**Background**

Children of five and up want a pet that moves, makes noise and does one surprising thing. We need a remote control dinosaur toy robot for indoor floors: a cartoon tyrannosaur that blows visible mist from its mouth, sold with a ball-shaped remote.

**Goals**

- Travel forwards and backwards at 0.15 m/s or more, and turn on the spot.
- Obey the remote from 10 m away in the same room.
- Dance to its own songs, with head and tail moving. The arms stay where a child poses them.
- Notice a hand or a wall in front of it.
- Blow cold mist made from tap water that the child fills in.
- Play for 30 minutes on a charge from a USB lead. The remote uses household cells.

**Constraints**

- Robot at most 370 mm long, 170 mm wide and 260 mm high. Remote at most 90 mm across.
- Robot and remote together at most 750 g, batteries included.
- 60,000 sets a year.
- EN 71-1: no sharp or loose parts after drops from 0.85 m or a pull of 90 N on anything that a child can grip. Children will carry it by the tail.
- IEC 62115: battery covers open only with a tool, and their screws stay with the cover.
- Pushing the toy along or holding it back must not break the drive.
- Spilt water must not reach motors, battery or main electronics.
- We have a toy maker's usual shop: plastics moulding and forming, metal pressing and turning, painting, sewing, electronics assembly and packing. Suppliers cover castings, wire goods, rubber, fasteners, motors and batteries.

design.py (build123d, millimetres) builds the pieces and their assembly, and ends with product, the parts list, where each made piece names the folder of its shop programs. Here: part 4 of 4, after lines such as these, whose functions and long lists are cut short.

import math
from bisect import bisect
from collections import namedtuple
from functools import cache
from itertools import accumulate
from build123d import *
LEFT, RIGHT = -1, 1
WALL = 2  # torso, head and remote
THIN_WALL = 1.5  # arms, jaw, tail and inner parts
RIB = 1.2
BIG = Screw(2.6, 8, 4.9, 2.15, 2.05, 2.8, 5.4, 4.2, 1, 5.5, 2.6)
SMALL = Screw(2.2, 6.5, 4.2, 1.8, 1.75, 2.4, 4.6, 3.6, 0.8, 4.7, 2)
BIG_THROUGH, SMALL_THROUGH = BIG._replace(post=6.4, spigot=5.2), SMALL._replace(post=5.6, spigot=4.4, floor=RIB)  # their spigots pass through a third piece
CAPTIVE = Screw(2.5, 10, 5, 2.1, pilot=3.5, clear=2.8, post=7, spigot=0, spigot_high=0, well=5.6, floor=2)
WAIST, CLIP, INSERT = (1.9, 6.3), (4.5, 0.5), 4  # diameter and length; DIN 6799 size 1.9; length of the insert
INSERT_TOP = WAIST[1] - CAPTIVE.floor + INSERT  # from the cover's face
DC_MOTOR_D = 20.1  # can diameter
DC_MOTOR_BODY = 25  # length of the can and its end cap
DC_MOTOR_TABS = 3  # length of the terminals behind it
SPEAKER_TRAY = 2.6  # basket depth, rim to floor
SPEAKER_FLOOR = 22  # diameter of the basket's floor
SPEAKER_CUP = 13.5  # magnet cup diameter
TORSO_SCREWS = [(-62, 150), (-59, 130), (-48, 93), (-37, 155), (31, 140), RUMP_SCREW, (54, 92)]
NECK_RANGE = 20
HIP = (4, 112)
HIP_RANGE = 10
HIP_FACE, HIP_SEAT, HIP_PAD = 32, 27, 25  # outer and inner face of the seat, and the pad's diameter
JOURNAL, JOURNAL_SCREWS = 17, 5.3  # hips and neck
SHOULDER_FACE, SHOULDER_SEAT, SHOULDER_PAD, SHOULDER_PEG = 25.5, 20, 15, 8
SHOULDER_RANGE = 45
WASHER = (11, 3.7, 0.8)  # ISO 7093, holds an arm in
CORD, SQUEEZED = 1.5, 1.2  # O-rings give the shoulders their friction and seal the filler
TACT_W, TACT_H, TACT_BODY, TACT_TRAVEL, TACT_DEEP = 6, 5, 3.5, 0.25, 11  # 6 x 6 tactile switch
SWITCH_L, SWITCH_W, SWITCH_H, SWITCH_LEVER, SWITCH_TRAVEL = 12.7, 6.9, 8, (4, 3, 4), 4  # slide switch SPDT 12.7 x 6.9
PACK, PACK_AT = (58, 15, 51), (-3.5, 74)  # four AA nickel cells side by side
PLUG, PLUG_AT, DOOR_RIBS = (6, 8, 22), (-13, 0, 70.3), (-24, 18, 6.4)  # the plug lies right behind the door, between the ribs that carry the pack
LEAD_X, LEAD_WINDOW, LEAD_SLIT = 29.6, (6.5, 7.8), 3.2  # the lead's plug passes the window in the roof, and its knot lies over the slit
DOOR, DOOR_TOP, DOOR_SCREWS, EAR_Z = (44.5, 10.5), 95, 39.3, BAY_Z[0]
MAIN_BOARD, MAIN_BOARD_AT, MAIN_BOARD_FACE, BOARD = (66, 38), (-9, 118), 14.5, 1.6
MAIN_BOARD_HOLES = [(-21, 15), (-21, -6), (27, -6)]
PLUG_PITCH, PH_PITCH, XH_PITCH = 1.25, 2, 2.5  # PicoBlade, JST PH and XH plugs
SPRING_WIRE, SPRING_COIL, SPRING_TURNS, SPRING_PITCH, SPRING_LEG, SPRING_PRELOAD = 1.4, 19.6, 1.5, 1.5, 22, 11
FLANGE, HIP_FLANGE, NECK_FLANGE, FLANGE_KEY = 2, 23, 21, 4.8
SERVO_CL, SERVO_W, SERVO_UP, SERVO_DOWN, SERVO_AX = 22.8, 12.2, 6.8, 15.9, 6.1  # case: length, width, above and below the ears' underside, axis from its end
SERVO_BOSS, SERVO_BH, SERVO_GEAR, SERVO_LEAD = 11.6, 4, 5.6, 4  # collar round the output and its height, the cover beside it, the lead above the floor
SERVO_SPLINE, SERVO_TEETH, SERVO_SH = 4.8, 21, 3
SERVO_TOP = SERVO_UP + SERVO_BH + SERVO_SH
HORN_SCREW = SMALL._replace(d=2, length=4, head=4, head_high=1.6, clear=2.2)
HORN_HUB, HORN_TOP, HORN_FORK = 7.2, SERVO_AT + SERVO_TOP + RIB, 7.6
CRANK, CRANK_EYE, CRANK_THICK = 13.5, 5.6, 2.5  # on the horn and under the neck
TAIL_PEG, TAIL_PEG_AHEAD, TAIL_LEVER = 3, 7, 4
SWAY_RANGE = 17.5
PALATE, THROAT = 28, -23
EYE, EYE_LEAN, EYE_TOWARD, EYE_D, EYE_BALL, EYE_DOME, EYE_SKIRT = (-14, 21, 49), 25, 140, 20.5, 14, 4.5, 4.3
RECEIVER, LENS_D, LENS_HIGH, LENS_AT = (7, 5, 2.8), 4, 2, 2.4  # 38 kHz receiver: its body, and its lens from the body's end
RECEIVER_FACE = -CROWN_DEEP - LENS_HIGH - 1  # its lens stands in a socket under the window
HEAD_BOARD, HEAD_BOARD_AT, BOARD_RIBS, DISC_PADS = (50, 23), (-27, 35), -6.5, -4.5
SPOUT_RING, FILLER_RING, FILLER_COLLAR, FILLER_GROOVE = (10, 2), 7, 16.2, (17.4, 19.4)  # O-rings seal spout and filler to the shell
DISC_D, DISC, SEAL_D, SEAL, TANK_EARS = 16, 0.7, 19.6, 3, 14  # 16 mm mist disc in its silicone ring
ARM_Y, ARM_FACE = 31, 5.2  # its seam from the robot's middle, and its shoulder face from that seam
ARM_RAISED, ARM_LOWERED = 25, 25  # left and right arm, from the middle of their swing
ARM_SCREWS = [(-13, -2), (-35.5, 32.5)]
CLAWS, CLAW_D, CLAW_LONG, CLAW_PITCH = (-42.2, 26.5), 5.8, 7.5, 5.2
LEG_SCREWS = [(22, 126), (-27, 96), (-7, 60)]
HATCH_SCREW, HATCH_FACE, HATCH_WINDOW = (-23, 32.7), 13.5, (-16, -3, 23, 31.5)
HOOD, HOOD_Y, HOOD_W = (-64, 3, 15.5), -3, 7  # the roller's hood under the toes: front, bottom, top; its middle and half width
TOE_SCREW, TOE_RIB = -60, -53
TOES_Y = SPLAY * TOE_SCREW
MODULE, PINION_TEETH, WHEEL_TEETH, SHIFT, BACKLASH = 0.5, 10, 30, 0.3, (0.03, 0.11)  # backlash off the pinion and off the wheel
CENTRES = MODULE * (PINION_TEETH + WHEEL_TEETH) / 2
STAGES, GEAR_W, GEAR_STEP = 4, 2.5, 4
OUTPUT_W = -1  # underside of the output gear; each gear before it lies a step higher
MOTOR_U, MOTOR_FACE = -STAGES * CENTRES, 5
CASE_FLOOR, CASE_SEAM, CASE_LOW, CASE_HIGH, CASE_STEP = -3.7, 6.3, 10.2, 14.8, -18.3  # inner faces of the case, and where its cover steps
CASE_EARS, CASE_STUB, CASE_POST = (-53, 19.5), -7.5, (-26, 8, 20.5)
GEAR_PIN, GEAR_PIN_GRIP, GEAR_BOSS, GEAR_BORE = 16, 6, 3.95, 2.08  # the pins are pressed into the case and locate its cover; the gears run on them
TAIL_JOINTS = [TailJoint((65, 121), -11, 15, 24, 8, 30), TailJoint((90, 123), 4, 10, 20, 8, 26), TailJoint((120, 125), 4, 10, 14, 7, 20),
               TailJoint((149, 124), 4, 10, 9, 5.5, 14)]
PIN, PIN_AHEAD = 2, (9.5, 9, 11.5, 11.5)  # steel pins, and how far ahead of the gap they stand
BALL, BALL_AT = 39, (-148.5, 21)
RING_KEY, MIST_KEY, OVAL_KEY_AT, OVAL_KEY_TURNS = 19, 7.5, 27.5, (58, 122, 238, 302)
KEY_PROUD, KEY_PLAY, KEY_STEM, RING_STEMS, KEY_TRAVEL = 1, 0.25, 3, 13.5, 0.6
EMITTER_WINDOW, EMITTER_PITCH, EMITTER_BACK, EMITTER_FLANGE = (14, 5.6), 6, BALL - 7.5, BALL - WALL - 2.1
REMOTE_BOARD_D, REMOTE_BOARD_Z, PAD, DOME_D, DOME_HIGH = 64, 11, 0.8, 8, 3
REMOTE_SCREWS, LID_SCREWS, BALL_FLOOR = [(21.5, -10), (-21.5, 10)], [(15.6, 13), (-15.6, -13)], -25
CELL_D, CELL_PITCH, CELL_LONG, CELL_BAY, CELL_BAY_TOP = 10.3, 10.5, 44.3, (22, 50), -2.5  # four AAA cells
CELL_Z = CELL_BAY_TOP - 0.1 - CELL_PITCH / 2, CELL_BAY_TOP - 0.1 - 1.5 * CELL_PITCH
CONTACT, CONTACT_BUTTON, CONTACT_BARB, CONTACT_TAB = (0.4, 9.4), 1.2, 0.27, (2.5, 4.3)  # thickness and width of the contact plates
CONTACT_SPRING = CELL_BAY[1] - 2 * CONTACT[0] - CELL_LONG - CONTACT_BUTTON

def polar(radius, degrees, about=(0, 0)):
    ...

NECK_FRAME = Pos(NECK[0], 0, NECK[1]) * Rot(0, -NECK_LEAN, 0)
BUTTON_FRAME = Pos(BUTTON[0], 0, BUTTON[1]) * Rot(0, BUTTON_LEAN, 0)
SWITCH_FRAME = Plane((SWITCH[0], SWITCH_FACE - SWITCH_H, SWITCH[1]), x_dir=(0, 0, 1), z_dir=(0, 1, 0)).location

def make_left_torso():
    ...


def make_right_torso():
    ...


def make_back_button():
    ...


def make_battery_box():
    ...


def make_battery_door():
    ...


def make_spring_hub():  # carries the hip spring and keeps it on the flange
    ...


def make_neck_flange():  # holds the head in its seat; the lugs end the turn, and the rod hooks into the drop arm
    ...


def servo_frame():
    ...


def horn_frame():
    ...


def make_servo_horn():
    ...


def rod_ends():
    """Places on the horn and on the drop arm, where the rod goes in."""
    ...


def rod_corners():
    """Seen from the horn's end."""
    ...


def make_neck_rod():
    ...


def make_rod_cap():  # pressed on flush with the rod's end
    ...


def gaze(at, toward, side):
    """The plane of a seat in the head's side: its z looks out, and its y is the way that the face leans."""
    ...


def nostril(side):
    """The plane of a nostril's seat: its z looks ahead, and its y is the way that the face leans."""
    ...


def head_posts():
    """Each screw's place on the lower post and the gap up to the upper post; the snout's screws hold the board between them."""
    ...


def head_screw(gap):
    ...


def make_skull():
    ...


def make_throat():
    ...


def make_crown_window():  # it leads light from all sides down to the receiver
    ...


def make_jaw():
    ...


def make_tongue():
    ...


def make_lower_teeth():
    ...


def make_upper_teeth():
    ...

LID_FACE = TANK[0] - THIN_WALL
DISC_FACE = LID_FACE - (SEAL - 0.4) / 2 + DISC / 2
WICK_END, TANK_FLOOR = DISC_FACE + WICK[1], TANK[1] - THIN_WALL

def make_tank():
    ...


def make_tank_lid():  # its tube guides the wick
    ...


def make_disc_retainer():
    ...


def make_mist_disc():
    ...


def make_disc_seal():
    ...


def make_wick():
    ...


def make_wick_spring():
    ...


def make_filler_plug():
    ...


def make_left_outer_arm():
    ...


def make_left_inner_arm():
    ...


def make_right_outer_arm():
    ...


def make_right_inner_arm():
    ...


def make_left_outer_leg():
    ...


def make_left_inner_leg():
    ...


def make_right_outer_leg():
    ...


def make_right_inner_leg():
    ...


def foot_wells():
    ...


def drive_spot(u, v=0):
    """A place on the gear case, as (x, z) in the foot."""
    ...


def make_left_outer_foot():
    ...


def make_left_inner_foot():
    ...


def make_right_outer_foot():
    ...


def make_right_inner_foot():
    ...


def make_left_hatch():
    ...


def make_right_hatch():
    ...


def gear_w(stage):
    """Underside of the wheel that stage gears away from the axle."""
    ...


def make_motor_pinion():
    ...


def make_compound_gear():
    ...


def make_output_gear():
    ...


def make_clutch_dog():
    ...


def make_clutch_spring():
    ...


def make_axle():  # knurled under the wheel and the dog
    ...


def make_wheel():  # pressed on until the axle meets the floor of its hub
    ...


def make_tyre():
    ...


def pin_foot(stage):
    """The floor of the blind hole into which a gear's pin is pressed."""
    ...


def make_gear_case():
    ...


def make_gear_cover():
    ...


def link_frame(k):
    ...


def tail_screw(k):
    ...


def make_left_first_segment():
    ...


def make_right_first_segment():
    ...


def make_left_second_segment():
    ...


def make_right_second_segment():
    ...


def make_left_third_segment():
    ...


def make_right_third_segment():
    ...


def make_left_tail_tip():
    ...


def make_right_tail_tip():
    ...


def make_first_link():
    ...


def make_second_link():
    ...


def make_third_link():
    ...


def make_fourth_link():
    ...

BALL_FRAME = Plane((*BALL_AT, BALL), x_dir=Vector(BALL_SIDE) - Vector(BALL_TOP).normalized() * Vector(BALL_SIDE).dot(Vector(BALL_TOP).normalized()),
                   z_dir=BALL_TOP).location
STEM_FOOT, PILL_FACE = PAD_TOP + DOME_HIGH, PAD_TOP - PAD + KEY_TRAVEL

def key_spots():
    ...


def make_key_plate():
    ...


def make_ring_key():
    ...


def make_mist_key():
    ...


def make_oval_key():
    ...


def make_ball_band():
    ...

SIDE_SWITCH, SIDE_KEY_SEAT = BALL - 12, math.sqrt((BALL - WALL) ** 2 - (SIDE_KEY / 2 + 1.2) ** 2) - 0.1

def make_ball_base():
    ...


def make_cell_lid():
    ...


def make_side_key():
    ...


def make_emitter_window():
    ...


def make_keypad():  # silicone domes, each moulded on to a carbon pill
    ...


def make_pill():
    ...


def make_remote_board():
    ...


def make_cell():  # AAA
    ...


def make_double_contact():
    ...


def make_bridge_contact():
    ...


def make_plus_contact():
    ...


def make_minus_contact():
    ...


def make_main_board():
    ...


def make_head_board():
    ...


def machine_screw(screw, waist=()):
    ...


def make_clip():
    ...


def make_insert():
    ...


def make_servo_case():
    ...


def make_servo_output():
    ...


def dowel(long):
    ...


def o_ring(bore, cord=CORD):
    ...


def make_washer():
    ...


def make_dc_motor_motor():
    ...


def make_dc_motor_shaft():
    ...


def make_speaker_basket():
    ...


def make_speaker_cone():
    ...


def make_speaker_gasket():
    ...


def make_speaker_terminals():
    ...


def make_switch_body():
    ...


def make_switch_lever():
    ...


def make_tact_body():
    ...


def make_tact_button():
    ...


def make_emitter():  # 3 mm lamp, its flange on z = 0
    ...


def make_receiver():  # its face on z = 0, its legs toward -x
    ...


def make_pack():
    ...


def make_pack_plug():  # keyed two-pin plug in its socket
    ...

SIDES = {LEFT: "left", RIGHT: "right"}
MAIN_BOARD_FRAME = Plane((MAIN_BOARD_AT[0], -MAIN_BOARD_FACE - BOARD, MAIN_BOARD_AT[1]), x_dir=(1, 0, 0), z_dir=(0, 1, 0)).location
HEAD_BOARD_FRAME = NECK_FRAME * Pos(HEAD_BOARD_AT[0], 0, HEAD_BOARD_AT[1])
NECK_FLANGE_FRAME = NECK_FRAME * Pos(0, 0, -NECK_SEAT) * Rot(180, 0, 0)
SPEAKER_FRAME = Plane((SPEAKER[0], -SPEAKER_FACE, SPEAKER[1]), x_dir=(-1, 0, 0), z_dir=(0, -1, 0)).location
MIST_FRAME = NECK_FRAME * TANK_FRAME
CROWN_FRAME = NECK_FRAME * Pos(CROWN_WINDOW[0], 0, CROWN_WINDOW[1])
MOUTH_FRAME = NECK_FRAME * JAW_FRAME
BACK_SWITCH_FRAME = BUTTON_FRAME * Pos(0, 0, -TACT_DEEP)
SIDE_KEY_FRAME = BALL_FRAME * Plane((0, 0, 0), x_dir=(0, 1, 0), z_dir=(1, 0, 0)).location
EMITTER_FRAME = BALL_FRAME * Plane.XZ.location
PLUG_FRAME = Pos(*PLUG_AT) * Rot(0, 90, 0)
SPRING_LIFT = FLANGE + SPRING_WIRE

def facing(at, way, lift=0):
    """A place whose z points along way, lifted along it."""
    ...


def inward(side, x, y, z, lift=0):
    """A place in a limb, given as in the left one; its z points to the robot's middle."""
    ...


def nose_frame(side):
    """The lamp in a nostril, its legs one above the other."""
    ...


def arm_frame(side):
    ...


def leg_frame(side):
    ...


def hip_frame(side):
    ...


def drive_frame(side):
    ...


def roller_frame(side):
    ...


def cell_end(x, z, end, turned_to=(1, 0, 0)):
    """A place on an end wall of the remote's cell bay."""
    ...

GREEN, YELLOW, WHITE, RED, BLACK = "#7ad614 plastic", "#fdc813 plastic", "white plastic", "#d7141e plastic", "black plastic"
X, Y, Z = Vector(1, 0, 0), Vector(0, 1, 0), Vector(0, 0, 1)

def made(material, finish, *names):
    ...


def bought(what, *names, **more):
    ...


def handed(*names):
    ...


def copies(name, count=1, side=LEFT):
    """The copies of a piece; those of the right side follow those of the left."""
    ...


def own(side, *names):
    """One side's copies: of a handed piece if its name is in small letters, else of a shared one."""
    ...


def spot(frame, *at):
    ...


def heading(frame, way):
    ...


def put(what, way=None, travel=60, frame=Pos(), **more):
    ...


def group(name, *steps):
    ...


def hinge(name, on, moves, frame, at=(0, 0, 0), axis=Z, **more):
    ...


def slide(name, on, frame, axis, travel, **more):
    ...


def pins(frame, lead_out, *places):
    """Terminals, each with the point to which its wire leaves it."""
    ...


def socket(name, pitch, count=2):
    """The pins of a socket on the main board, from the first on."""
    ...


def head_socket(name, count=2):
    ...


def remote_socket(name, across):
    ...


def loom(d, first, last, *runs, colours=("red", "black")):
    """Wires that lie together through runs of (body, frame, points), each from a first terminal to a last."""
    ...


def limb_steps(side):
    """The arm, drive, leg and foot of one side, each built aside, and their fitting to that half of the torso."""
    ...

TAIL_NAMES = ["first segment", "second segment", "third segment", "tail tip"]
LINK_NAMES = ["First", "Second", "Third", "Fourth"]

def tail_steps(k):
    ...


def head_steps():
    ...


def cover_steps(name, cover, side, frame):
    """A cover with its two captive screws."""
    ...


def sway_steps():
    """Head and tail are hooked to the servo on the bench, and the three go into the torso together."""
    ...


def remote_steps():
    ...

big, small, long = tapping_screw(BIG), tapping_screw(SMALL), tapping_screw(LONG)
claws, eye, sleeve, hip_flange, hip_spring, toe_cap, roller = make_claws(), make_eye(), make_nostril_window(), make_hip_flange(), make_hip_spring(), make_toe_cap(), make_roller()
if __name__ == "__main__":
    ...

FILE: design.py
    gear_case, gear_cover, motor, motor_shaft, pinion, gear = make_gear_case(), make_gear_cover(), make_dc_motor_motor(), make_dc_motor_shaft(), make_motor_pinion(), make_compound_gear()
    output_gear, dog, clutch_spring, axle, wheel, tyre = make_output_gear(), make_clutch_dog(), make_clutch_spring(), make_axle(), make_wheel(), make_tyre()
    tact_body, tact_button, oval_key, emitter, cell, double_contact = make_tact_body(), make_tact_button(), make_oval_key(), make_emitter(), make_cell(), make_double_contact()
    spring_hub, shoulder_ring, washer, gear_pin, roller_pin = make_spring_hub(), o_ring(SHOULDER_PEG), make_washer(), dowel(GEAR_PIN), dowel(2 * HOOD_W)
    captive, clip, insert, rod_cap, pill = machine_screw(CAPTIVE, WAIST), make_clip(), make_insert(), make_rod_cap(), make_pill()
    peg_end, pair, stages = ARM_Y - SHOULDER_SEAT + 0.05, (-1, 1), range(1, STAGES)
    low_screw = drive_spot(CASE_POST[0], -CASE_POST[1])
    switches = [BACK_SWITCH_FRAME, SIDE_KEY_FRAME * Pos(0, 0, SIDE_SWITCH + RIB)]
    covers = [*(Pos(way * DOOR_SCREWS, 0, EAR_Z) for way in pair), *(BALL_FRAME * Pos(*at, BALL_FLOOR) for at in LID_SCREWS)]
    assembly = Compound(children=[
        Pos() * make_left_torso(),  # Left torso-1
        Pos() * make_right_torso(),  # Right torso-1
        *[facing((x, 0, z), (0, 1, 0), BIG.floor) * big for x, z in TORSO_SCREWS],  # Torso screw
        BUTTON_FRAME * make_back_button(),  # Back button-1
        *[place * tact_body for place in switches],  # Tact switch
        *[place * tact_button for place in switches],  # Tact plunger
        SWITCH_FRAME * make_switch_body(),  # Power switch-1
        SWITCH_FRAME * make_switch_lever(),  # Power lever-1
        Pos() * make_battery_box(),  # Battery box-1
        Pos(PACK_AT[0], 0, PACK_AT[1]) * make_pack(),  # Battery pack-1
        PLUG_FRAME * make_pack_plug(),  # Battery plug-1
        Pos() * make_battery_door(),  # Battery door-1
        *[place * Rot(180, 0, 0) * Pos(0, 0, CAPTIVE.floor) * captive for place in covers],  # Cover screw
        *[place * Pos(0, 0, 0.05) * clip for place in covers],  # Cover clip
        *[place * Pos(0, 0, INSERT_TOP) * insert for place in covers],  # Cover insert
        SPEAKER_FRAME * make_speaker_basket(),  # Speaker-1
        SPEAKER_FRAME * make_speaker_cone(),  # Speaker cone-1
        SPEAKER_FRAME * make_speaker_gasket(),  # Speaker gasket-1
        SPEAKER_FRAME * make_speaker_terminals(),  # Speaker terminals-1
        MAIN_BOARD_FRAME * make_main_board(),  # Main board-1
        *[MAIN_BOARD_FRAME * Pos(u, v, BOARD) * small for u, v in MAIN_BOARD_HOLES],  # Board screw
        servo_frame() * make_servo_case(),  # Servo-1
        servo_frame() * make_servo_output(),  # Servo output-1
        horn_frame() * make_servo_horn(),  # Servo horn-1
        horn_frame() * machine_screw(HORN_SCREW),  # Horn screw-1
        rod_ends()[0] * make_neck_rod(),  # Neck rod-1
        *[end * Pos(0, 0, rod_corners()[0].Z) * rod_cap for end in rod_ends()],  # Rod cap

        NECK_FRAME * make_skull(),  # Skull-1
        NECK_FRAME * make_throat(),  # Throat-1
        *[NECK_FRAME * facing(at, (0, 0, -1), BIG.floor) * big for at, gap in head_posts() if not gap],  # Head screw
        *[NECK_FRAME * facing(at, (0, 0, -1), head_screw(gap).floor) * long for at, gap in head_posts() if gap],  # Snout screw
        *[NECK_FRAME * gaze(EYE, EYE_TOWARD, side).location * eye for side in SIDES],  # Eye
        *[NECK_FRAME * nostril(side).location * sleeve for side in SIDES],  # Nostril window
        nose_frame(LEFT) * emitter,  # Nose sensor-1
        nose_frame(RIGHT) * emitter,  # Nose emitter-1
        CROWN_FRAME * make_crown_window(),  # Crown window-1
        CROWN_FRAME * Pos(0, 0, RECEIVER_FACE) * make_receiver(),  # Receiver-1
        NECK_FRAME * Pos(0, 0, PALATE) * Rot(180, 0, 0) * make_upper_teeth(),  # Upper teeth-1
        MOUTH_FRAME * make_jaw(),  # Jaw-1
        MOUTH_FRAME * make_tongue(),  # Tongue-1
        MOUTH_FRAME * make_lower_teeth(),  # Lower teeth-1
        HEAD_BOARD_FRAME * make_head_board(),  # Head board-1
        MIST_FRAME * make_tank(),  # Tank-1
        MIST_FRAME * make_tank_lid(),  # Tank lid-1
        MIST_FRAME * Pos(0, 0, DISC_FACE) * make_wick(),  # Wick-1
        MIST_FRAME * Pos(0, 0, WICK_END) * make_wick_spring(),  # Wick spring-1
        MIST_FRAME * make_mist_disc(),  # Mist disc-1
        MIST_FRAME * make_disc_seal(),  # Disc seal-1
        MIST_FRAME * make_disc_retainer(),  # Disc retainer-1
        *[MIST_FRAME * facing((way * TANK_EARS, 0, LID_FACE - THIN_WALL), (0, 0, -1)) * small for way in pair],  # Retainer screw
        MIST_FRAME * Pos(0, 0, (THROAT + WALL + 0.1 + LID_FACE - SEAL + 0.4 - RIB) / 2) * o_ring(*SPOUT_RING),  # Spout ring-1
        MIST_FRAME * Pos(0, 0, sum(FILLER_GROOVE) / 2) * o_ring(FILLER_RING),  # Filler ring-1
        NECK_FRAME * make_filler_plug(),  # Filler plug-1
        NECK_FLANGE_FRAME * make_neck_flange(),  # Neck flange-1

        *[NECK_FLANGE_FRAME * Pos(0, way * JOURNAL_SCREWS, FLANGE) * small for way in pair],  # Neck screw

        arm_frame(LEFT) * make_left_outer_arm(),  # Left outer arm-1
        arm_frame(LEFT) * make_left_inner_arm(),  # Left inner arm-1
        arm_frame(RIGHT) * make_right_outer_arm(),  # Right outer arm-1
        arm_frame(RIGHT) * make_right_inner_arm(),  # Right inner arm-1
        *[arm_frame(side) * Pos(CLAWS[0], 0, CLAWS[1]) * claws for side in SIDES],  # Claws
        *[arm_frame(side) * inward(side, x, 0, z, SMALL.floor) * small for side in SIDES for x, z in ARM_SCREWS],  # Arm screw
        *[arm_frame(side) * inward(side, 0, ARM_FACE + SQUEEZED / 2, 0) * shoulder_ring for side in SIDES],  # Shoulder ring
        *[arm_frame(side) * inward(side, 0, peg_end, 0) * washer for side in SIDES],  # Shoulder washer
        *[arm_frame(side) * inward(side, 0, peg_end, 0, WASHER[2]) * big for side in SIDES],  # Shoulder screw

        leg_frame(LEFT) * make_left_outer_leg(),  # Left outer leg-1
        leg_frame(LEFT) * make_left_inner_leg(),  # Left inner leg-1
        leg_frame(RIGHT) * make_right_outer_leg(),  # Right outer leg-1
        leg_frame(RIGHT) * make_right_inner_leg(),  # Right inner leg-1
        *[leg_frame(side) * inward(side, x, 0, z, BIG.floor) * big for side in SIDES for x, z in LEG_SCREWS],  # Leg screw
        *[hip_frame(side) * hip_flange for side in SIDES],  # Hip flange
        *[hip_frame(side) * Pos(0, way * JOURNAL_SCREWS, FLANGE + RIB) * long for side in SIDES for way in pair],  # Hip screw
        *[hip_frame(side) * Pos(0, 0, FLANGE) * spring_hub for side in SIDES],  # Spring hub
        *[hip_frame(side) * Pos(0, 0, SPRING_LIFT) * hip_spring for side in SIDES],  # Hip spring
        leg_frame(LEFT) * make_left_outer_foot(),  # Left outer foot-1
        leg_frame(LEFT) * make_left_inner_foot(),  # Left inner foot-1
        leg_frame(RIGHT) * make_right_outer_foot(),  # Right outer foot-1
        leg_frame(RIGHT) * make_right_inner_foot(),  # Right inner foot-1
        *[leg_frame(side) * inward(side, *at, BIG.floor) * big for side in SIDES for at in foot_wells()],  # Foot screw
        *[leg_frame(side) * inward(side, low_screw[0], CASE_POST[2], low_screw[1], THIN_WALL) * small for side in SIDES],  # Drive screw
        leg_frame(LEFT) * make_left_hatch(),  # Left hatch-1
        leg_frame(RIGHT) * make_right_hatch(),  # Right hatch-1
        *[leg_frame(side) * inward(side, HATCH_SCREW[0], HATCH_FACE, HATCH_SCREW[1], RIB) * small for side in SIDES],  # Hatch screw
        *[leg_frame(side) * Pos(0, -side * TOES_Y, 0) * toe_cap for side in SIDES],  # Toe cap
        *[leg_frame(side) * facing((TOE_SCREW, -side * TOES_Y, HOOD[2]), (0, 0, -1), THIN_WALL) * small for side in SIDES],  # Toe screw
        *[roller_frame(side) * roller for side in SIDES],  # Roller
        *[roller_frame(side) * Pos(0, 0, -HOOD_W) * roller_pin for side in SIDES],  # Roller pin

        *[drive_frame(side) * gear_case for side in SIDES],  # Gear case
        *[drive_frame(side) * gear_cover for side in SIDES],  # Gear cover
        *[drive_frame(side) * Pos(u, 0, CASE_SEAM + THIN_WALL) * small for side in SIDES for u in CASE_EARS],  # Case screw
        *[drive_frame(side) * Pos(MOTOR_U, 0, MOTOR_FACE) * Rot(0, 0, 90) * motor for side in SIDES],  # Motor
        *[drive_frame(side) * Pos(MOTOR_U, 0, MOTOR_FACE) * Rot(0, 0, 90) * motor_shaft for side in SIDES],  # Motor shaft
        *[drive_frame(side) * Pos(MOTOR_U, 0, gear_w(STAGES - 1) - 0.5) * pinion for side in SIDES],  # Motor pinion
        *[drive_frame(side) * Pos(-k * CENTRES, 0, gear_w(k)) * gear for side in SIDES for k in stages],  # Compound gear
        *[drive_frame(side) * Pos(-k * CENTRES, 0, pin_foot(k)) * gear_pin for side in SIDES for k in stages],  # Gear pin
        *[drive_frame(side) * Pos(0, 0, OUTPUT_W) * output_gear for side in SIDES],  # Output gear
        *[drive_frame(side) * Pos(0, 0, OUTPUT_W) * dog for side in SIDES],  # Clutch dog
        *[drive_frame(side) * Pos(0, 0, OUTPUT_W + GEAR_W) * clutch_spring for side in SIDES],  # Clutch spring
        *[drive_frame(side) * axle for side in SIDES],  # Axle
        *[drive_frame(side) * wheel for side in SIDES],  # Wheel
        *[drive_frame(side) * tyre for side in SIDES],  # Tyre

        Pos() * make_left_first_segment(),  # Left first segment-1
        Pos() * make_right_first_segment(),  # Right first segment-1
        Pos() * make_left_second_segment(),  # Left second segment-1
        Pos() * make_right_second_segment(),  # Right second segment-1
        Pos() * make_left_third_segment(),  # Left third segment-1
        Pos() * make_right_third_segment(),  # Right third segment-1
        Pos() * make_left_tail_tip(),  # Left tail tip-1
        Pos() * make_right_tail_tip(),  # Right tail tip-1
        link_frame(0) * make_first_link(),  # First link-1
        link_frame(1) * make_second_link(),  # Second link-1
        link_frame(2) * make_third_link(),  # Third link-1
        link_frame(3) * make_fourth_link(),  # Fourth link-1
        link_frame(0) * Pos(0, 0, -TAIL_JOINTS[0].pin / 2) * dowel(TAIL_JOINTS[0].pin),  # First pin-1
        link_frame(1) * Pos(0, 0, -TAIL_JOINTS[1].pin / 2) * dowel(TAIL_JOINTS[1].pin),  # Second pin-1
        link_frame(2) * Pos(0, 0, -TAIL_JOINTS[2].pin / 2) * dowel(TAIL_JOINTS[2].pin),  # Third pin-1
        link_frame(3) * Pos(0, 0, -TAIL_JOINTS[3].pin / 2) * dowel(TAIL_JOINTS[3].pin),  # Fourth pin-1
        *[facing(tail_screw(k), (0, 1, 0), SMALL_THROUGH.floor) * small for k in range(len(TAIL_JOINTS))],  # Tail screw

        BALL_FRAME * make_ball_base(),  # Ball base-1
        BALL_FRAME * make_ball_band(),  # Ball band-1
        BALL_FRAME * make_key_plate(),  # Key plate-1
        BALL_FRAME * make_cell_lid(),  # Cell lid-1
        BALL_FRAME * make_ring_key(),  # Ring key-1
        BALL_FRAME * make_mist_key(),  # Mist key-1
        *[BALL_FRAME * Rot(0, 0, a) * oval_key for a in OVAL_KEY_TURNS],  # Oval key
        SIDE_KEY_FRAME * make_side_key(),  # Side key-1
        EMITTER_FRAME * make_emitter_window(),  # Emitter window-1
        *[EMITTER_FRAME * Pos(way * EMITTER_PITCH / 2, 0, EMITTER_BACK) * emitter for way in pair],  # Emitter
        BALL_FRAME * make_keypad(),  # Keypad-1
        *[BALL_FRAME * Pos(*at, PILL_FACE) * pill for at in key_spots()],  # Carbon pill
        BALL_FRAME * Pos(0, 0, REMOTE_BOARD_Z) * make_remote_board(),  # Remote board-1
        *[BALL_FRAME * facing((*at, REMOTE_BOARD_Z), (0, 0, -1), BIG.floor) * big for at in REMOTE_SCREWS],  # Remote screw
        *[cell_end(way * CELL_PITCH / 2, z, way * layer) * Pos(0, 0, CONTACT[0] + CONTACT_SPRING) * cell for layer, z in zip((1, -1), CELL_Z) for way in pair],  # Cell
        *[cell_end(way * CELL_PITCH / 2, sum(CELL_Z) / 2, -1, (0, 0, way)) * double_contact for way in pair],  # Double contact
        cell_end(0, CELL_Z[1], 1) * make_bridge_contact(),  # Bridge contact-1
        cell_end(-CELL_PITCH / 2, CELL_Z[0], 1) * make_plus_contact(),  # Plus contact-1
        cell_end(CELL_PITCH / 2, CELL_Z[0], 1) * make_minus_contact(),  # Minus contact-1
    ])

    trains = {side: [f"{word} wheel", *(f"{word} gear {k}" for k in stages), f"{word} rotor"] for side, word in SIDES.items()}
    meshing = {side: [*own(side, "Output gear"), *copies("Compound gear", STAGES - 1, side), *own(side, "Motor pinion")] for side in SIDES}
    loudspeaker = "small loudspeaker 28 x 5, 8 ohm, 0.5 W"
    tail_bodies = ["torso", *TAIL_NAMES]
    arm_range = {LEFT: [-SHOULDER_RANGE - ARM_RAISED, SHOULDER_RANGE - ARM_RAISED], RIGHT: [ARM_LOWERED - SHOULDER_RANGE, ARM_LOWERED + SHOULDER_RANGE]}
    sway = lambda way: {"sway": -way * SWAY_RANGE, **{f"tail {k + 1}": way * joint.swing for k, joint in enumerate(TAIL_JOINTS) if k}}
    mirror_y = lambda side, points: [(x, -side * y, z) for x, y, z in points]
    up_the_leg = [(-21, -21.6, 19), (-18.3, -18, 26), (-14, -11, 30), (-5.5, -2.5, 31), (-2, 0, 37), (-1, 0, 46), (2, 0, 54), (1.5, 0, 62), (-4, 0, 70),
                  (-9, 0, 82), (-4, -4, 100), (3, -2, 110), (4, 6, 112), (4, 18, 112), (4, 23, 112)]
    from_hip = {LEFT: [(4, -18, 115), (4, -17.8, 121), (2, -18, 134), (0, -13, 141.5), (1, -3, 141.5), (4.5, 0, 135)],
                RIGHT: [(5, 16.5, 110.5), (11, 15, 105), (19, 15, 104), (24, 15, 111), (20, 14, 121), (12, 12, 128), (4, 8, 132.5), (-1, 1, 132.5)]}
    down_the_neck = [(-4, 5, 48.5), (-1, 12.5, 46), (-1, 16, 35), (-1, 15, 21), (-0.5, 10, 12), (0, 3.5, 9.5), (0, 0, 4), (0, 0, -2), (0, 0, -7)]
    drip_loop = [(-51, 0, 152), (-50.5, -1, 138), (-50.5, -1, 126), (-46, -1, 120.5), (-40.5, 0, 124), (-39, 2.5, 130.5), (-34.5, 0, 134)]
    round_the_post = [(-42, -12.3, 43.3), (-35, -11.5, 44), (-31.5, -7.5, 46), (-35, -3.5, 48), (-42, -3.2, 48.3), (-47, -3.8, 47.6)]
    motor_tabs = lambda side: pins(drive_frame(side), Vector(2, 0, -0.3),
                                   *((MOTOR_U, way * DC_MOTOR_D * 0.33, MOTOR_FACE - DC_MOTOR_BODY - DC_MOTOR_TABS / 2) for way in pair))
    tact_legs = lambda frame, x: pins(frame, Z * -2, *((x, way * 2.25, -3.3) for way in pair))
    plug_end = lambda z, way: pins(PLUG_FRAME, Z * way * 2, *((0, y * XH_PITCH / 2, z) for y in pair))
    lamp_legs = lambda frame: pins(frame, Z * -1.5, *((leg * 1.25, 0, -3.8) for leg in pair))
    emitter_legs = [leg for way in pair for leg in lamp_legs(EMITTER_FRAME * Pos(way * EMITTER_PITCH / 2, 0, EMITTER_BACK))]
    servo = "hobby servo micro 9 g, plastic gears, 0.15 N m"
    eye_middle = (0, 0, -CRANK_THICK / 2)

    product = {
        "name": "Mist dinosaur robot with ball remote",
        "yearly": 60000,
        "pieces": {
            **made("ABS", GREEN, *handed("torso", "outer arm", "inner arm", "outer leg", "inner leg", "outer foot", "inner foot", "hatch", *TAIL_NAMES[:-1]),
                   "Skull", "Throat", "Jaw", "Battery door", "Ball base", "Ball band", "Ring key", "Oval key", "Side key"),
            **made("ABS", YELLOW, "Key plate", "Mist key", "Cell lid"),
            **made("ABS", WHITE, "Toe cap", "Back button", "Tank", "Tank lid", "Disc retainer"),
            **made("ABS", BLACK, "Battery box", "Gear case", "Gear cover", "Nostril window"),
            **made("PVC", GREEN, *handed("tail tip")),
            **made("PVC", WHITE, "Claws", "Upper teeth", "Lower teeth"),
            **made("PVC", RED, "Tongue"),
            **made("PC", WHITE, "Eye"),
            **made("PC", BLACK, "Crown window", "Emitter window"),  # a dye that passes infrared
            **made("acetal (POM)", WHITE, "Motor pinion", "Compound gear", "Output gear", "Clutch dog", "Roller", "Hip flange", "Spring hub", "Neck flange",
                   "Servo horn", "Rod cap"),
            **made("acetal (POM)", BLACK, "Wheel", *(f"{name} link" for name in LINK_NAMES)),
            **made("TPE", "black rubber", "Tyre", "Filler plug"),
            **made("silicone", "white rubber", "Keypad", "Disc seal"),
            **made("cold-heading steel C10C", "nickel", "Axle"),
            **made("spring steel", "steel", "Hip spring", "Clutch spring"),
            **made("stainless steel 304", "stainless steel", "Wick spring", "Neck rod"),
            **made("FR4", "green", "Main board", "Head board", "Remote board"),  # their parts and sockets are in the layouts and not drawn
            **bought("TAPPING 2.6x8", *(f"{place} screw" for place in ("Torso", "Head", "Shoulder", "Leg", "Foot", "Remote"))),
            **bought("TAPPING 2.2x6.5", *(f"{place} screw" for place in ("Board", "Hatch", "Tail", "Retainer", "Neck", "Arm", "Toe", "Drive", "Case"))),
            **bought("TAPPING 2.2x8", "Hip screw", "Snout screw"),
            **bought(f"ISO2338 {PIN}x{GEAR_PIN}", "Gear pin"),
            **bought(f"ISO2338 {PIN}x{2 * HOOD_W}", "Roller pin"),
            **{f"{name} pin": {"bought": f"ISO2338 {PIN}x{joint.pin}"} for name, joint in zip(LINK_NAMES, TAIL_JOINTS)},
            **bought("captive pan head screw M2.5 x 10, waist 1.9, nickel-plated steel", "Cover screw", material="steel", finish="nickel", grams=0.5,
                     threads=[{"male": True, "d": CAPTIVE.d, "pitch": 0.45, "from": [0, 0, -WAIST[1]], "to": [0, 0, -CAPTIVE.length]}]),
            **bought(f"DIN6799 {WAIST[0]}", "Cover clip"),
            **bought(f"INSERT M{CAPTIVE.d}x{INSERT}", "Cover insert"),
            **bought(f"ISO7045 M{HORN_SCREW.d}x{HORN_SCREW.length}", "Horn screw"),
            **bought("ORING {}x{}".format(*SPOUT_RING), "Spout ring"),
            **bought(f"ORING {FILLER_RING}x{CORD}", "Filler ring"),
            **bought(f"ORING {SHOULDER_PEG}x{CORD}", "Shoulder ring"),
            **bought("large or penny washer ISO7093 M3.5, 11 x 0.8, zinc steel", "Shoulder washer", material="mild steel", finish="zinc steel", grams=0.53),
            **bought("small brushed DC motor 130, 6 V, 12500 rpm", "Motor", material="steel", finish="zinc steel", grams=16.6),
            **bought("small brushed DC motor 130, 6 V, 12500 rpm", "Motor shaft", material="steel", finish="steel", grams=0.27),
            **bought(servo, "Servo", material="PA6", finish="#2a4fd0 plastic", grams=8.3),
            **bought(servo, "Servo output", material="brass", finish="brass", grams=0.69,
                     threads=[{"male": False, "d": HORN_SCREW.d, "pitch": 0.4, "from": [0, 0, SERVO_TOP], "to": [0, 0, SERVO_TOP - SERVO_SH - 1]}]),
            **bought(loudspeaker, "Speaker", material="zinc steel", finish="zinc steel", grams=5.2),
            **bought(loudspeaker, "Speaker cone", material="paper or polyester film", finish="black", grams=0.16, flexible=True),
            **bought(loudspeaker, "Speaker gasket", material="grey board", finish="grey", grams=0.08),
            **bought(loudspeaker, "Speaker terminals", material="epoxy board with solder pads", finish="green", grams=0.03),
            **bought("slide switch SPDT, 12.7 x 6.9, 4 mm travel, lever 4", "Power switch", material="steel", finish="zinc steel", grams=1.5),
            **bought("slide switch SPDT, 12.7 x 6.9, 4 mm travel, lever 4", "Power lever", material="PA6", finish=BLACK, grams=0.1),
            **bought("tactile switch 6 x 6 x 5, through-hole, 1.6 N", "Tact switch", material="PA6", finish=BLACK, grams=0.25),
            **bought("tactile switch 6 x 6 x 5, through-hole, 1.6 N", "Tact plunger", material="PA6", finish=BLACK, grams=0.03),
            **bought("nickel battery pack 4.8 V 700 mAh, four AA cells", "Battery pack", material="steel", finish="#2a6fd0 plastic", grams=85),
            **bought("two-pin plug and socket JST SM, 3 A", "Battery plug", material="PA6", finish=BLACK, grams=1.2),
            **bought("piezo mist disc 16 mm, 110 kHz, 1.5 W", "Mist disc", material="stainless steel", finish="stainless steel", grams=0.7),
            **bought("cotton wick 7 x 22", "Wick", material="felt", finish="white", grams=0.2),
            **bought("LED 3", "Emitter", "Nose emitter", finish="clear"),
            **bought("infrared phototransistor 3 mm, 940 nm, with daylight filter", "Nose sensor", material="epoxy", finish=BLACK, grams=0.12),
            **bought("infrared receiver TSOP38238, 38 kHz", "Receiver", material="epoxy", finish=BLACK, grams=0.3),
            **bought("conductive carbon pill 3 x 0.5", "Carbon pill", material="silicone", finish="black rubber", grams=0.005),
            **bought("CELL AAA", "Cell"),
            **{f"{name} contact": {"bought": f"barbed AAA contact plate, {kind}, nickel-plated steel", "material": "spring steel", "finish": "nickel",
                                   "grams": grams, "flexible": "spring" in kind}
               for name, kind, grams in (("Double", "spring over button", 0.7), ("Bridge", "spring beside button", 0.7), ("Plus", "button and tab", 0.3),
                                         ("Minus", "spring and tab", 0.4))}},
        "bodies": {
            "torso": own(LEFT, "torso") + own(RIGHT, "torso"),
            "head": ["Skull-1", "Throat-1", "Crown window-1", "Upper teeth-1", "Jaw-1", "Tongue-1", "Lower teeth-1", "Head board-1", "Tank-1", "Tank lid-1",
                     "Wick-1", "Wick spring-1", "Mist disc-1", "Disc seal-1", "Disc retainer-1", "Spout ring-1", "Filler ring-1", "Filler plug-1",
                     "Nose emitter-1", "Nose sensor-1", "Receiver-1", "Neck flange-1",
                     *(copy for name in ("Head screw", "Snout screw", "Eye", "Nostril window", "Retainer screw", "Neck screw") for copy in copies(name, 2))],
            "horn": ["Servo output-1", "Servo horn-1", "Horn screw-1"],
            "rod": ["Neck rod-1", *copies("Rod cap", 2)],
            **{f"{word} arm": own(side, "outer arm", "inner arm", "Claws", "Shoulder ring", "Shoulder washer", "Shoulder screw") + copies("Arm screw", 2, side)
               for side, word in SIDES.items()},
            **{f"{word} leg": own(side, "outer leg", "inner leg", "outer foot", "inner foot", "hatch", "Hip flange", "Hip spring", "Spring hub", "Drive screw",
                                  "Hatch screw", "Toe cap", "Toe screw", "Roller pin", "Gear case", "Gear cover", "Motor")
               + [copy for name, count in (("Leg screw", 3), ("Hip screw", 2), ("Foot screw", 4), ("Case screw", 2), ("Gear pin", STAGES - 1))
                  for copy in copies(name, count, side)]
               for side, word in SIDES.items()},
            **{f"{word} roller": own(side, "Roller") for side, word in SIDES.items()},
            # The output gear counts with its axle, on which it slips above 0.07 N m
            **{trains[side][0]: own(side, "Axle", "Output gear", "Clutch dog", "Clutch spring", "Wheel", "Tyre") for side in SIDES},
            **{trains[side][k]: [meshing[side][k]] for side in SIDES for k in stages},
            **{trains[side][-1]: own(side, "Motor shaft", "Motor pinion") for side in SIDES},
            **{name: [*own(LEFT, name), *own(RIGHT, name), f"{link} link-1", f"{link} pin-1", f"Tail screw-{k + 1}"]
               for k, (name, link) in enumerate(zip(TAIL_NAMES, LINK_NAMES))},
            "back button": ["Back button-1", "Tact plunger-1"],
            "power lever": ["Power lever-1"],
            "side key": ["Side key-1", "Tact plunger-2"],
            "ring key": ["Ring key-1"],
            "mist key": ["Mist key-1"],
            **{f"oval key {k + 1}": [copy] for k, copy in enumerate(copies("Oval key", 4))}},
        "joins": [
            *([copy, "Skull-1", "glue"] for copy in (*copies("Eye", 2), *copies("Nostril window", 2), "Crown window-1")),
            ["Jaw-1", "Throat-1", "glue"], ["Upper teeth-1", "Throat-1", "glue"], ["Tongue-1", "Jaw-1", "glue"], ["Lower teeth-1", "Jaw-1", "glue"],
            ["Lower teeth-1", "Tongue-1", "glue"], ["Receiver-1", "Crown window-1", "glue"],
            ["Nose sensor-1", "Nostril window-1", "glue"], ["Nose emitter-1", "Nostril window-2", "glue"],
            *([*own(LEFT, name), *own(RIGHT, name), "glue"] for name in TAIL_NAMES[:-1]),  # the tail is the toy's handle
            # The tank's lid is welded by ultrasound on a ridge that melts away and is not drawn; the plug is pushed in and pulled out by hand
            ["Tank lid-1", "Tank-1", "weld"], ["Filler plug-1", "Tank-1", "press"], ["Speaker gasket-1", "Left torso-1", "glue"],
            ["Power switch-1", "Right torso-1", "glue"], ["Tact switch-1", "Left torso-1", "glue"], ["Tact switch-2", "Ball base-1", "glue"],
            *([copy, "Emitter window-1", "glue"] for copy in ("Ball base-1", *copies("Emitter", 2))),
            *([*own(side, *two), "press"] for side in SIDES
              for two in (("Motor pinion", "Motor shaft"), ("Clutch dog", "Axle"), ("Wheel", "Axle"), ("Tyre", "Wheel"))),
            *([pin, *own(side, "Gear case"), "press"] for side in SIDES for pin in copies("Gear pin", STAGES - 1, side)),
            *([cap, "Neck rod-1", "press"] for cap in copies("Rod cap", 2)),
            *([copy, "Battery box-1", "press"] for copy in copies("Cover insert", 2)),
            *([copy, "Ball base-1", "press"]
              for copy in (*copies("Cover insert", 2, RIGHT), *copies("Double contact", 2), "Bridge contact-1", "Plus contact-1", "Minus contact-1")),
            *([copy, "Keypad-1", "overmould"] for copy in copies("Carbon pill", len(key_spots()))),
            *([f"{name} link-1", f"{name} pin-1", "press"] for name in LINK_NAMES)],
        "joints": [
            hinge("neck", "torso", "head", NECK_FRAME, range=[-NECK_RANGE, NECK_RANGE]),
            hinge("sway", "torso", "horn", horn_frame(), range=[-SWAY_RANGE, SWAY_RANGE]),
            # The rod's ends have play in their eyes, which lets it lean by 2 degrees as the neck turns.
            {**hinge("rod", "horn", "rod", rod_ends()[0], eye_middle), "type": "ball", "range": {"tilt": [-3, 3], "lean": [-3, 3], "turn": [-20, 20]}},
            *(hinge(f"{word} shoulder", "torso", f"{word} arm", arm_frame(side), axis=Y, range=arm_range[side], holds_by=own(side, "Shoulder ring", "torso"))
              for side, word in SIDES.items()),
            *(hinge(f"{word} hip", "torso", f"{word} leg", Pos(HIP[0], side * HIP_FACE, HIP[1]), axis=Y, range=[-HIP_RANGE, HIP_RANGE], lifted=True)
              for side, word in SIDES.items()),
            *(hinge(f"{word} roller", f"{word} leg", f"{word} roller", roller_frame(side), axis=Z * side) for side, word in SIDES.items()),
            *(hinge(name, f"{word} leg", name, drive_frame(side), (-k * CENTRES, 0, 0), Z * side) for side, word in SIDES.items()
              for k, name in enumerate(trains[side])),
            *(hinge(f"tail {k + 1}", tail_bodies[k], tail_bodies[k + 1], link_frame(k), range=[-joint.swing, joint.swing]) for k, joint in enumerate(TAIL_JOINTS)),
            slide("back button", "torso", BUTTON_FRAME, -Z, TACT_TRAVEL),
            slide("power lever", "torso", SWITCH_FRAME, X, SWITCH_TRAVEL, holds_by=["Power lever-1", "Power switch-1"]),
            slide("side key", "torso", SIDE_KEY_FRAME * Pos(0, 0, BALL), -Z, TACT_TRAVEL),
            slide("ring key", "torso", BALL_FRAME * Pos(0, 0, BALL), -Z, KEY_TRAVEL),
            # The mist key rests on its dome and is free to lift by as much as it presses down.
            {**slide("mist key", "torso", BALL_FRAME * Pos(0, 0, BALL), -Z, KEY_TRAVEL), "range": [-KEY_TRAVEL, KEY_TRAVEL]},
            *(slide(f"oval key {k + 1}", "torso", BALL_FRAME * Pos(*polar(OVAL_KEY_AT, a), STEM_FOOT), -Z, KEY_TRAVEL) for k, a in enumerate(OVAL_KEY_TURNS))],
        "stops": [
            *({"joint": "neck", "at": side * NECK_RANGE, "between": ["Neck flange-1", *own(side, "torso")]} for side in SIDES),
            *({"joint": f"{word} shoulder", "at": end, "between": own(side, "inner arm", "torso")} for side, word in SIDES.items() for end in arm_range[side]),
            *({"joint": f"{word} hip", "at": way * HIP_RANGE, "between": own(side, "inner leg", "torso")} for side, word in SIDES.items() for way in pair),
            *({"joint": f"tail {k + 1}", "at": side * joint.swing, "between": [f"{LINK_NAMES[k]} link-1", *own(side, tail_bodies[k])]}
              for k, joint in enumerate(TAIL_JOINTS) for side in SIDES)],
        "loops": [{"between": ["rod", "head"], "type": "ball", "at": spot(rod_ends()[1], *eye_middle)},
                  {"between": ["horn", TAIL_NAMES[0]], "type": "slot", "at": spot(link_frame(0), -TAIL_PEG_AHEAD, 0, HORN_TOP - CRANK_THICK / 2),
                   "axis": heading(horn_frame(), Z), "along": heading(horn_frame(), X)}],
        "couples": [{"follows": trains[side][k + 1], "drive": trains[side][k], "ratio": -WHEEL_TEETH / PINION_TEETH,
                     "between": [meshing[side][k + 1], meshing[side][k]]} for side in SIDES for k in range(STAGES)],
        # The motor's 0.9 mN m at 9000 rpm, through 81 to 1 at 70 %; the clutch slips at the peak.
        "drives": [*({"joint": trains[side][0], "by": own(side, "Motor", "Motor shaft"), "rated": 0.05, "peak": 0.07, "speed": 660} for side in SIDES),
                   {"joint": "sway", "by": ["Servo-1", "Servo output-1"], "rated": 0.05, "peak": 0.15, "speed": 500}],
        "rolls": {"along": [-1, 0, 0], "wheels": [[f"{word} {name}", *own(side, piece)] for side, word in SIDES.items()
            for name, piece in (("wheel", "Tyre"), ("roller", "Roller"))]},
        "springs": [{"copy": own(side, "Hip spring")[0], "window": True,
                     "from": [f"{word} leg", spot(hip_frame(side), SPRING_LEG, SPRING_COIL / 2, SPRING_LIFT)],
                     "to": ["torso", spot(hip_frame(side), SPRING_LEG, -SPRING_COIL / 2, SPRING_LIFT + SPRING_PITCH * SPRING_TURNS)]}
                     for side, word in SIDES.items()],
        "bends": [["Keypad-1", copy] for copy in ("Ring key-1", "Mist key-1", *copies("Oval key", 4))],
        "beside": ["Ball base-1"],
        # VBAT, 4.8 V and 2 A: pack, plug, resettable fuse, the power switch that cuts everything, and two AO3401A against a reversed pack.
        # 3.3 V, 250 mA: a regulator on the main board and one on the head board.
        # Motors: a bridge of AO3400A and AO3401A each, 0.4 A at the clutch's slip; twin leads through ankle, leg and hip.
        # Servo: VBAT, 0.15 A as it sways, and a timer output, by its three-wire lead. Speaker: a PAM8302A bridge. Back button: a controller input.
        # Eight wires through the neck, with a drip loop in the chest: supply, mist driver (transistor and tapped coil, 0.5 A), eye lamps,
        # nose emitter, nose sensor and the crown's receiver.
        # Remote, 6 V and 0.1 A: four cells, a diode against reversed cells and a 3.3 V regulator; a BC817 pulses the emitters.
        # Leads that pass from one shell to the other lie in a loop, so that they are plugged in while the shells stand open.
        # The battery lead has a knot above the box, which takes the pull when the pack is changed and is not drawn
        "cables": [
            *(wire for side, word in SIDES.items() for wire in loom(
                1, motor_tabs(side), socket(f"{word} motor", PH_PITCH), (f"{word} leg", leg_frame(side), mirror_y(side, up_the_leg)),
                ("torso", Pos(), from_hip[side]))),
            *loom(0.7, head_socket("neck", 8), socket("head", PLUG_PITCH, 8), ("head", NECK_FRAME, down_the_neck), ("torso", Pos(), drip_loop),
                  colours=("red", "black", "grey", "white", "yellow", "orange", "green", "blue")),
            *loom(1.3, pins(Pos(PACK_AT[0] - PACK[0] / 2, 0, PACK_AT[1]), Vector(1.6, 0, -1.2), (4.5, -1, 0.1), (4.5, 1, 0.1)), plug_end(0, -1),
                  ("torso", Pos(), [(-20, 0, 71)])),
            *loom(1.3, plug_end(PLUG[2], 1), socket("battery", XH_PITCH),
                  ("torso", Pos(), [(17, 0, 70.7), (24, 0, 71.8), (28.8, 0, 75.2), (LEAD_X, 0, 82), (LEAD_X, -1, 105), (LEAD_X, -2, 120), (LEAD_X, -2, 127),
                                    (27, -1, 132.5), (21, 2.5, 134), (15, -0.5, 133.5)])),
            *loom(1.3, pins(SWITCH_FRAME, Y * -3, (0, 0, -2.4), (4.7, 0, -2.4)), socket("switch", PH_PITCH),
                  ("torso", Pos(), [(16, 12.5, 93), (4, 12.5, 91), (-12, 12.5, 92), (-23, 13, 99), (-25, 13, 112), (-21, 13, 123), (-15, 10, 131), (-10, 2, 133)]),
                  colours=("red", "red")),
            *loom(0.9, pins(servo_frame(), X * 2.5, *((SERVO_AX - 1.4, y, SERVO_LEAD - SERVO_DOWN) for y in (-1.2, 0, 1.2))), socket("servo", PLUG_PITCH, 3),
                  ("torso", Pos(), [(39, -10.8, 98.2), (33, -11.6, 99), (28, -12, 105), (27, -12, 122), (26.5, -10, 129.6), (23.5, -2, 129.8), (17, 4.5, 129.6),
                                    (0, 5.5, 129.4), (-14, 5.5, 129.4), (-21, 1, 131.5)]), colours=("brown", "red", "orange")),
            *loom(0.8, pins(SPEAKER_FRAME, Vector(0.8, -0.8, -1), *((way * SPEAKER_CUP * 0.1, -(SPEAKER_FLOOR + SPEAKER_CUP) / 4, -SPEAKER_TRAY - 1.3) for way in pair)),
                  socket("speaker", PLUG_PITCH),
                  ("torso", Pos(), [(33.5, -13, 116), (32, -13, 123), (31, -12, 131), (28, -8, 136), (23, -3, 135)])),
            *loom(0.7, tact_legs(switches[0], -3.1), socket("button", PLUG_PITCH), ("torso", Pos(), [(-20.5, 0, 135.5), (-16.5, -2, 133.5)])),
            *loom(0.5, pins(MIST_FRAME, Vector(0, 2, -0.5), *((way * 0.4, DISC_D / 2 - 0.8, DISC_FACE - DISC - 0.3) for way in pair)),
                  pins(HEAD_BOARD_FRAME, Z * -1.5, *((DISC_PADS, way * 1.8, 0) for way in pair)),
                  ("head", NECK_FRAME, [(-19.5, 0, 33.3), (-24, 0, 32.5), (-29, 0, 31.7)])),
            *(wire for side, name in ((LEFT, "nose sensor"), (RIGHT, "nose emitter")) for wire in loom(
                0.6, lamp_legs(nose_frame(side)), head_socket(name), ("head", NECK_FRAME, mirror_y(side, round_the_post)))),
            *loom(0.6, pins(CROWN_FRAME, Vector(-2, 0, -0.5), *((LENS_AT - RECEIVER[0] - 2.8, y, RECEIVER_FACE - RECEIVER[2] / 2) for y in (-2, 0, 2))),
                  head_socket("crown", 3), ("head", NECK_FRAME, [(-23.5, 0, 51), (-28, 0, 47), (-30, 0, 42), (-34, 0, 41.5), (-37, 0, 46), (-41, 0, 47.5)]),
                  colours=("yellow", "black", "red")),
            *loom(0.8, pins(BALL_FRAME, Vector(0, -2, 0.5), *((way * CELL_PITCH / 2, (CELL_BAY[1] - CONTACT[0]) / 2, 0.5) for way in pair)), remote_socket("cells", X),
                  ("torso", BALL_FRAME, [(-2, 17, 0.8), (-8, 11, 1), (-6, 3, 1), (2, 2, 1), (5, 9, 1.5), (2, 16, 2.5), (0.3, 19.8, 2.8)])),
            *loom(0.7, tact_legs(switches[1], 3.1), remote_socket("side key", Y),
                  ("torso", BALL_FRAME, [(18, 5.5, -0.5), (15.5, 13, -1), (19, 20, -0.5), (24.5, 17, 1), (23.5, 9.5, 1.8), (21.5, 5.2, 2.8)])),
            *loom(0.7, emitter_legs[::3], remote_socket("emitters", X),
                  ("torso", BALL_FRAME, [(-2, -20, 0.6), (-8, -13, 1), (-5, -4, 1), (3, -4, 1), (5, -10, 1.5), (2, -15.5, 2.5), (0.3, -18.8, 2.8)])),
            *loom(0.7, emitter_legs[1:2], emitter_legs[2:3], ("torso", BALL_FRAME, [(0, -25.4, 0.4)]), colours=["white"])],
        # Each lead is fed through its cable way, with its plug on, as the limb is closed; the steps leave the leads out
        "order": [
            *limb_steps(LEFT), *limb_steps(RIGHT), *head_steps(), *(step for k in reversed(range(len(TAIL_JOINTS))) for step in tail_steps(k)), *sway_steps(),
            *remote_steps(), cover_steps("door", "Battery door-1", LEFT, Pos()), group("box", put("Battery box-1"), put(copies("Cover insert", 2), Z)),
            put("@left side"),
            *(put(copy, Y, 100) for copy in (["Speaker-1", "Speaker cone-1", "Speaker gasket-1", "Speaker terminals-1"], "Main board-1",
                                             copies("Board screw", 3), ["Tact switch-1", "Tact plunger-1"], "Back button-1",
                                             "@box", "@head and tail", "@right side", copies("Torso screw", len(TORSO_SCREWS)))),
            *(put(copy, -Z, 130) for copy in ("Battery pack-1", "Battery plug-1", "@door")),
            put("@remote", Z, 100)],
        "show": [
            {"light": True, "seconds": 0.3},
            {"move": {"roll": -60, **sway(1)}, "seconds": 0.7},
            {"move": {"roll": -160, **sway(-1)}, "seconds": 1},
            {"move": {"roll": -60, **sway(1)}, "seconds": 1},
            {"move": {"roll": 0, **sway(0)}, "seconds": 0.7},
            {"move": {"left shoulder": -60, "right shoulder": 60}, "seconds": 1.1},
            {"move": {"left shoulder": 0, "right shoulder": 0}, "seconds": 1.1}],
        # The robot alone is about 330 long; the remote lies ahead of it, so no length is given.
        "spec": {"size": [None, 150, 235], "grams": 680, "volts": 4.8, "watts": 6, "run_hours": 0.5}}
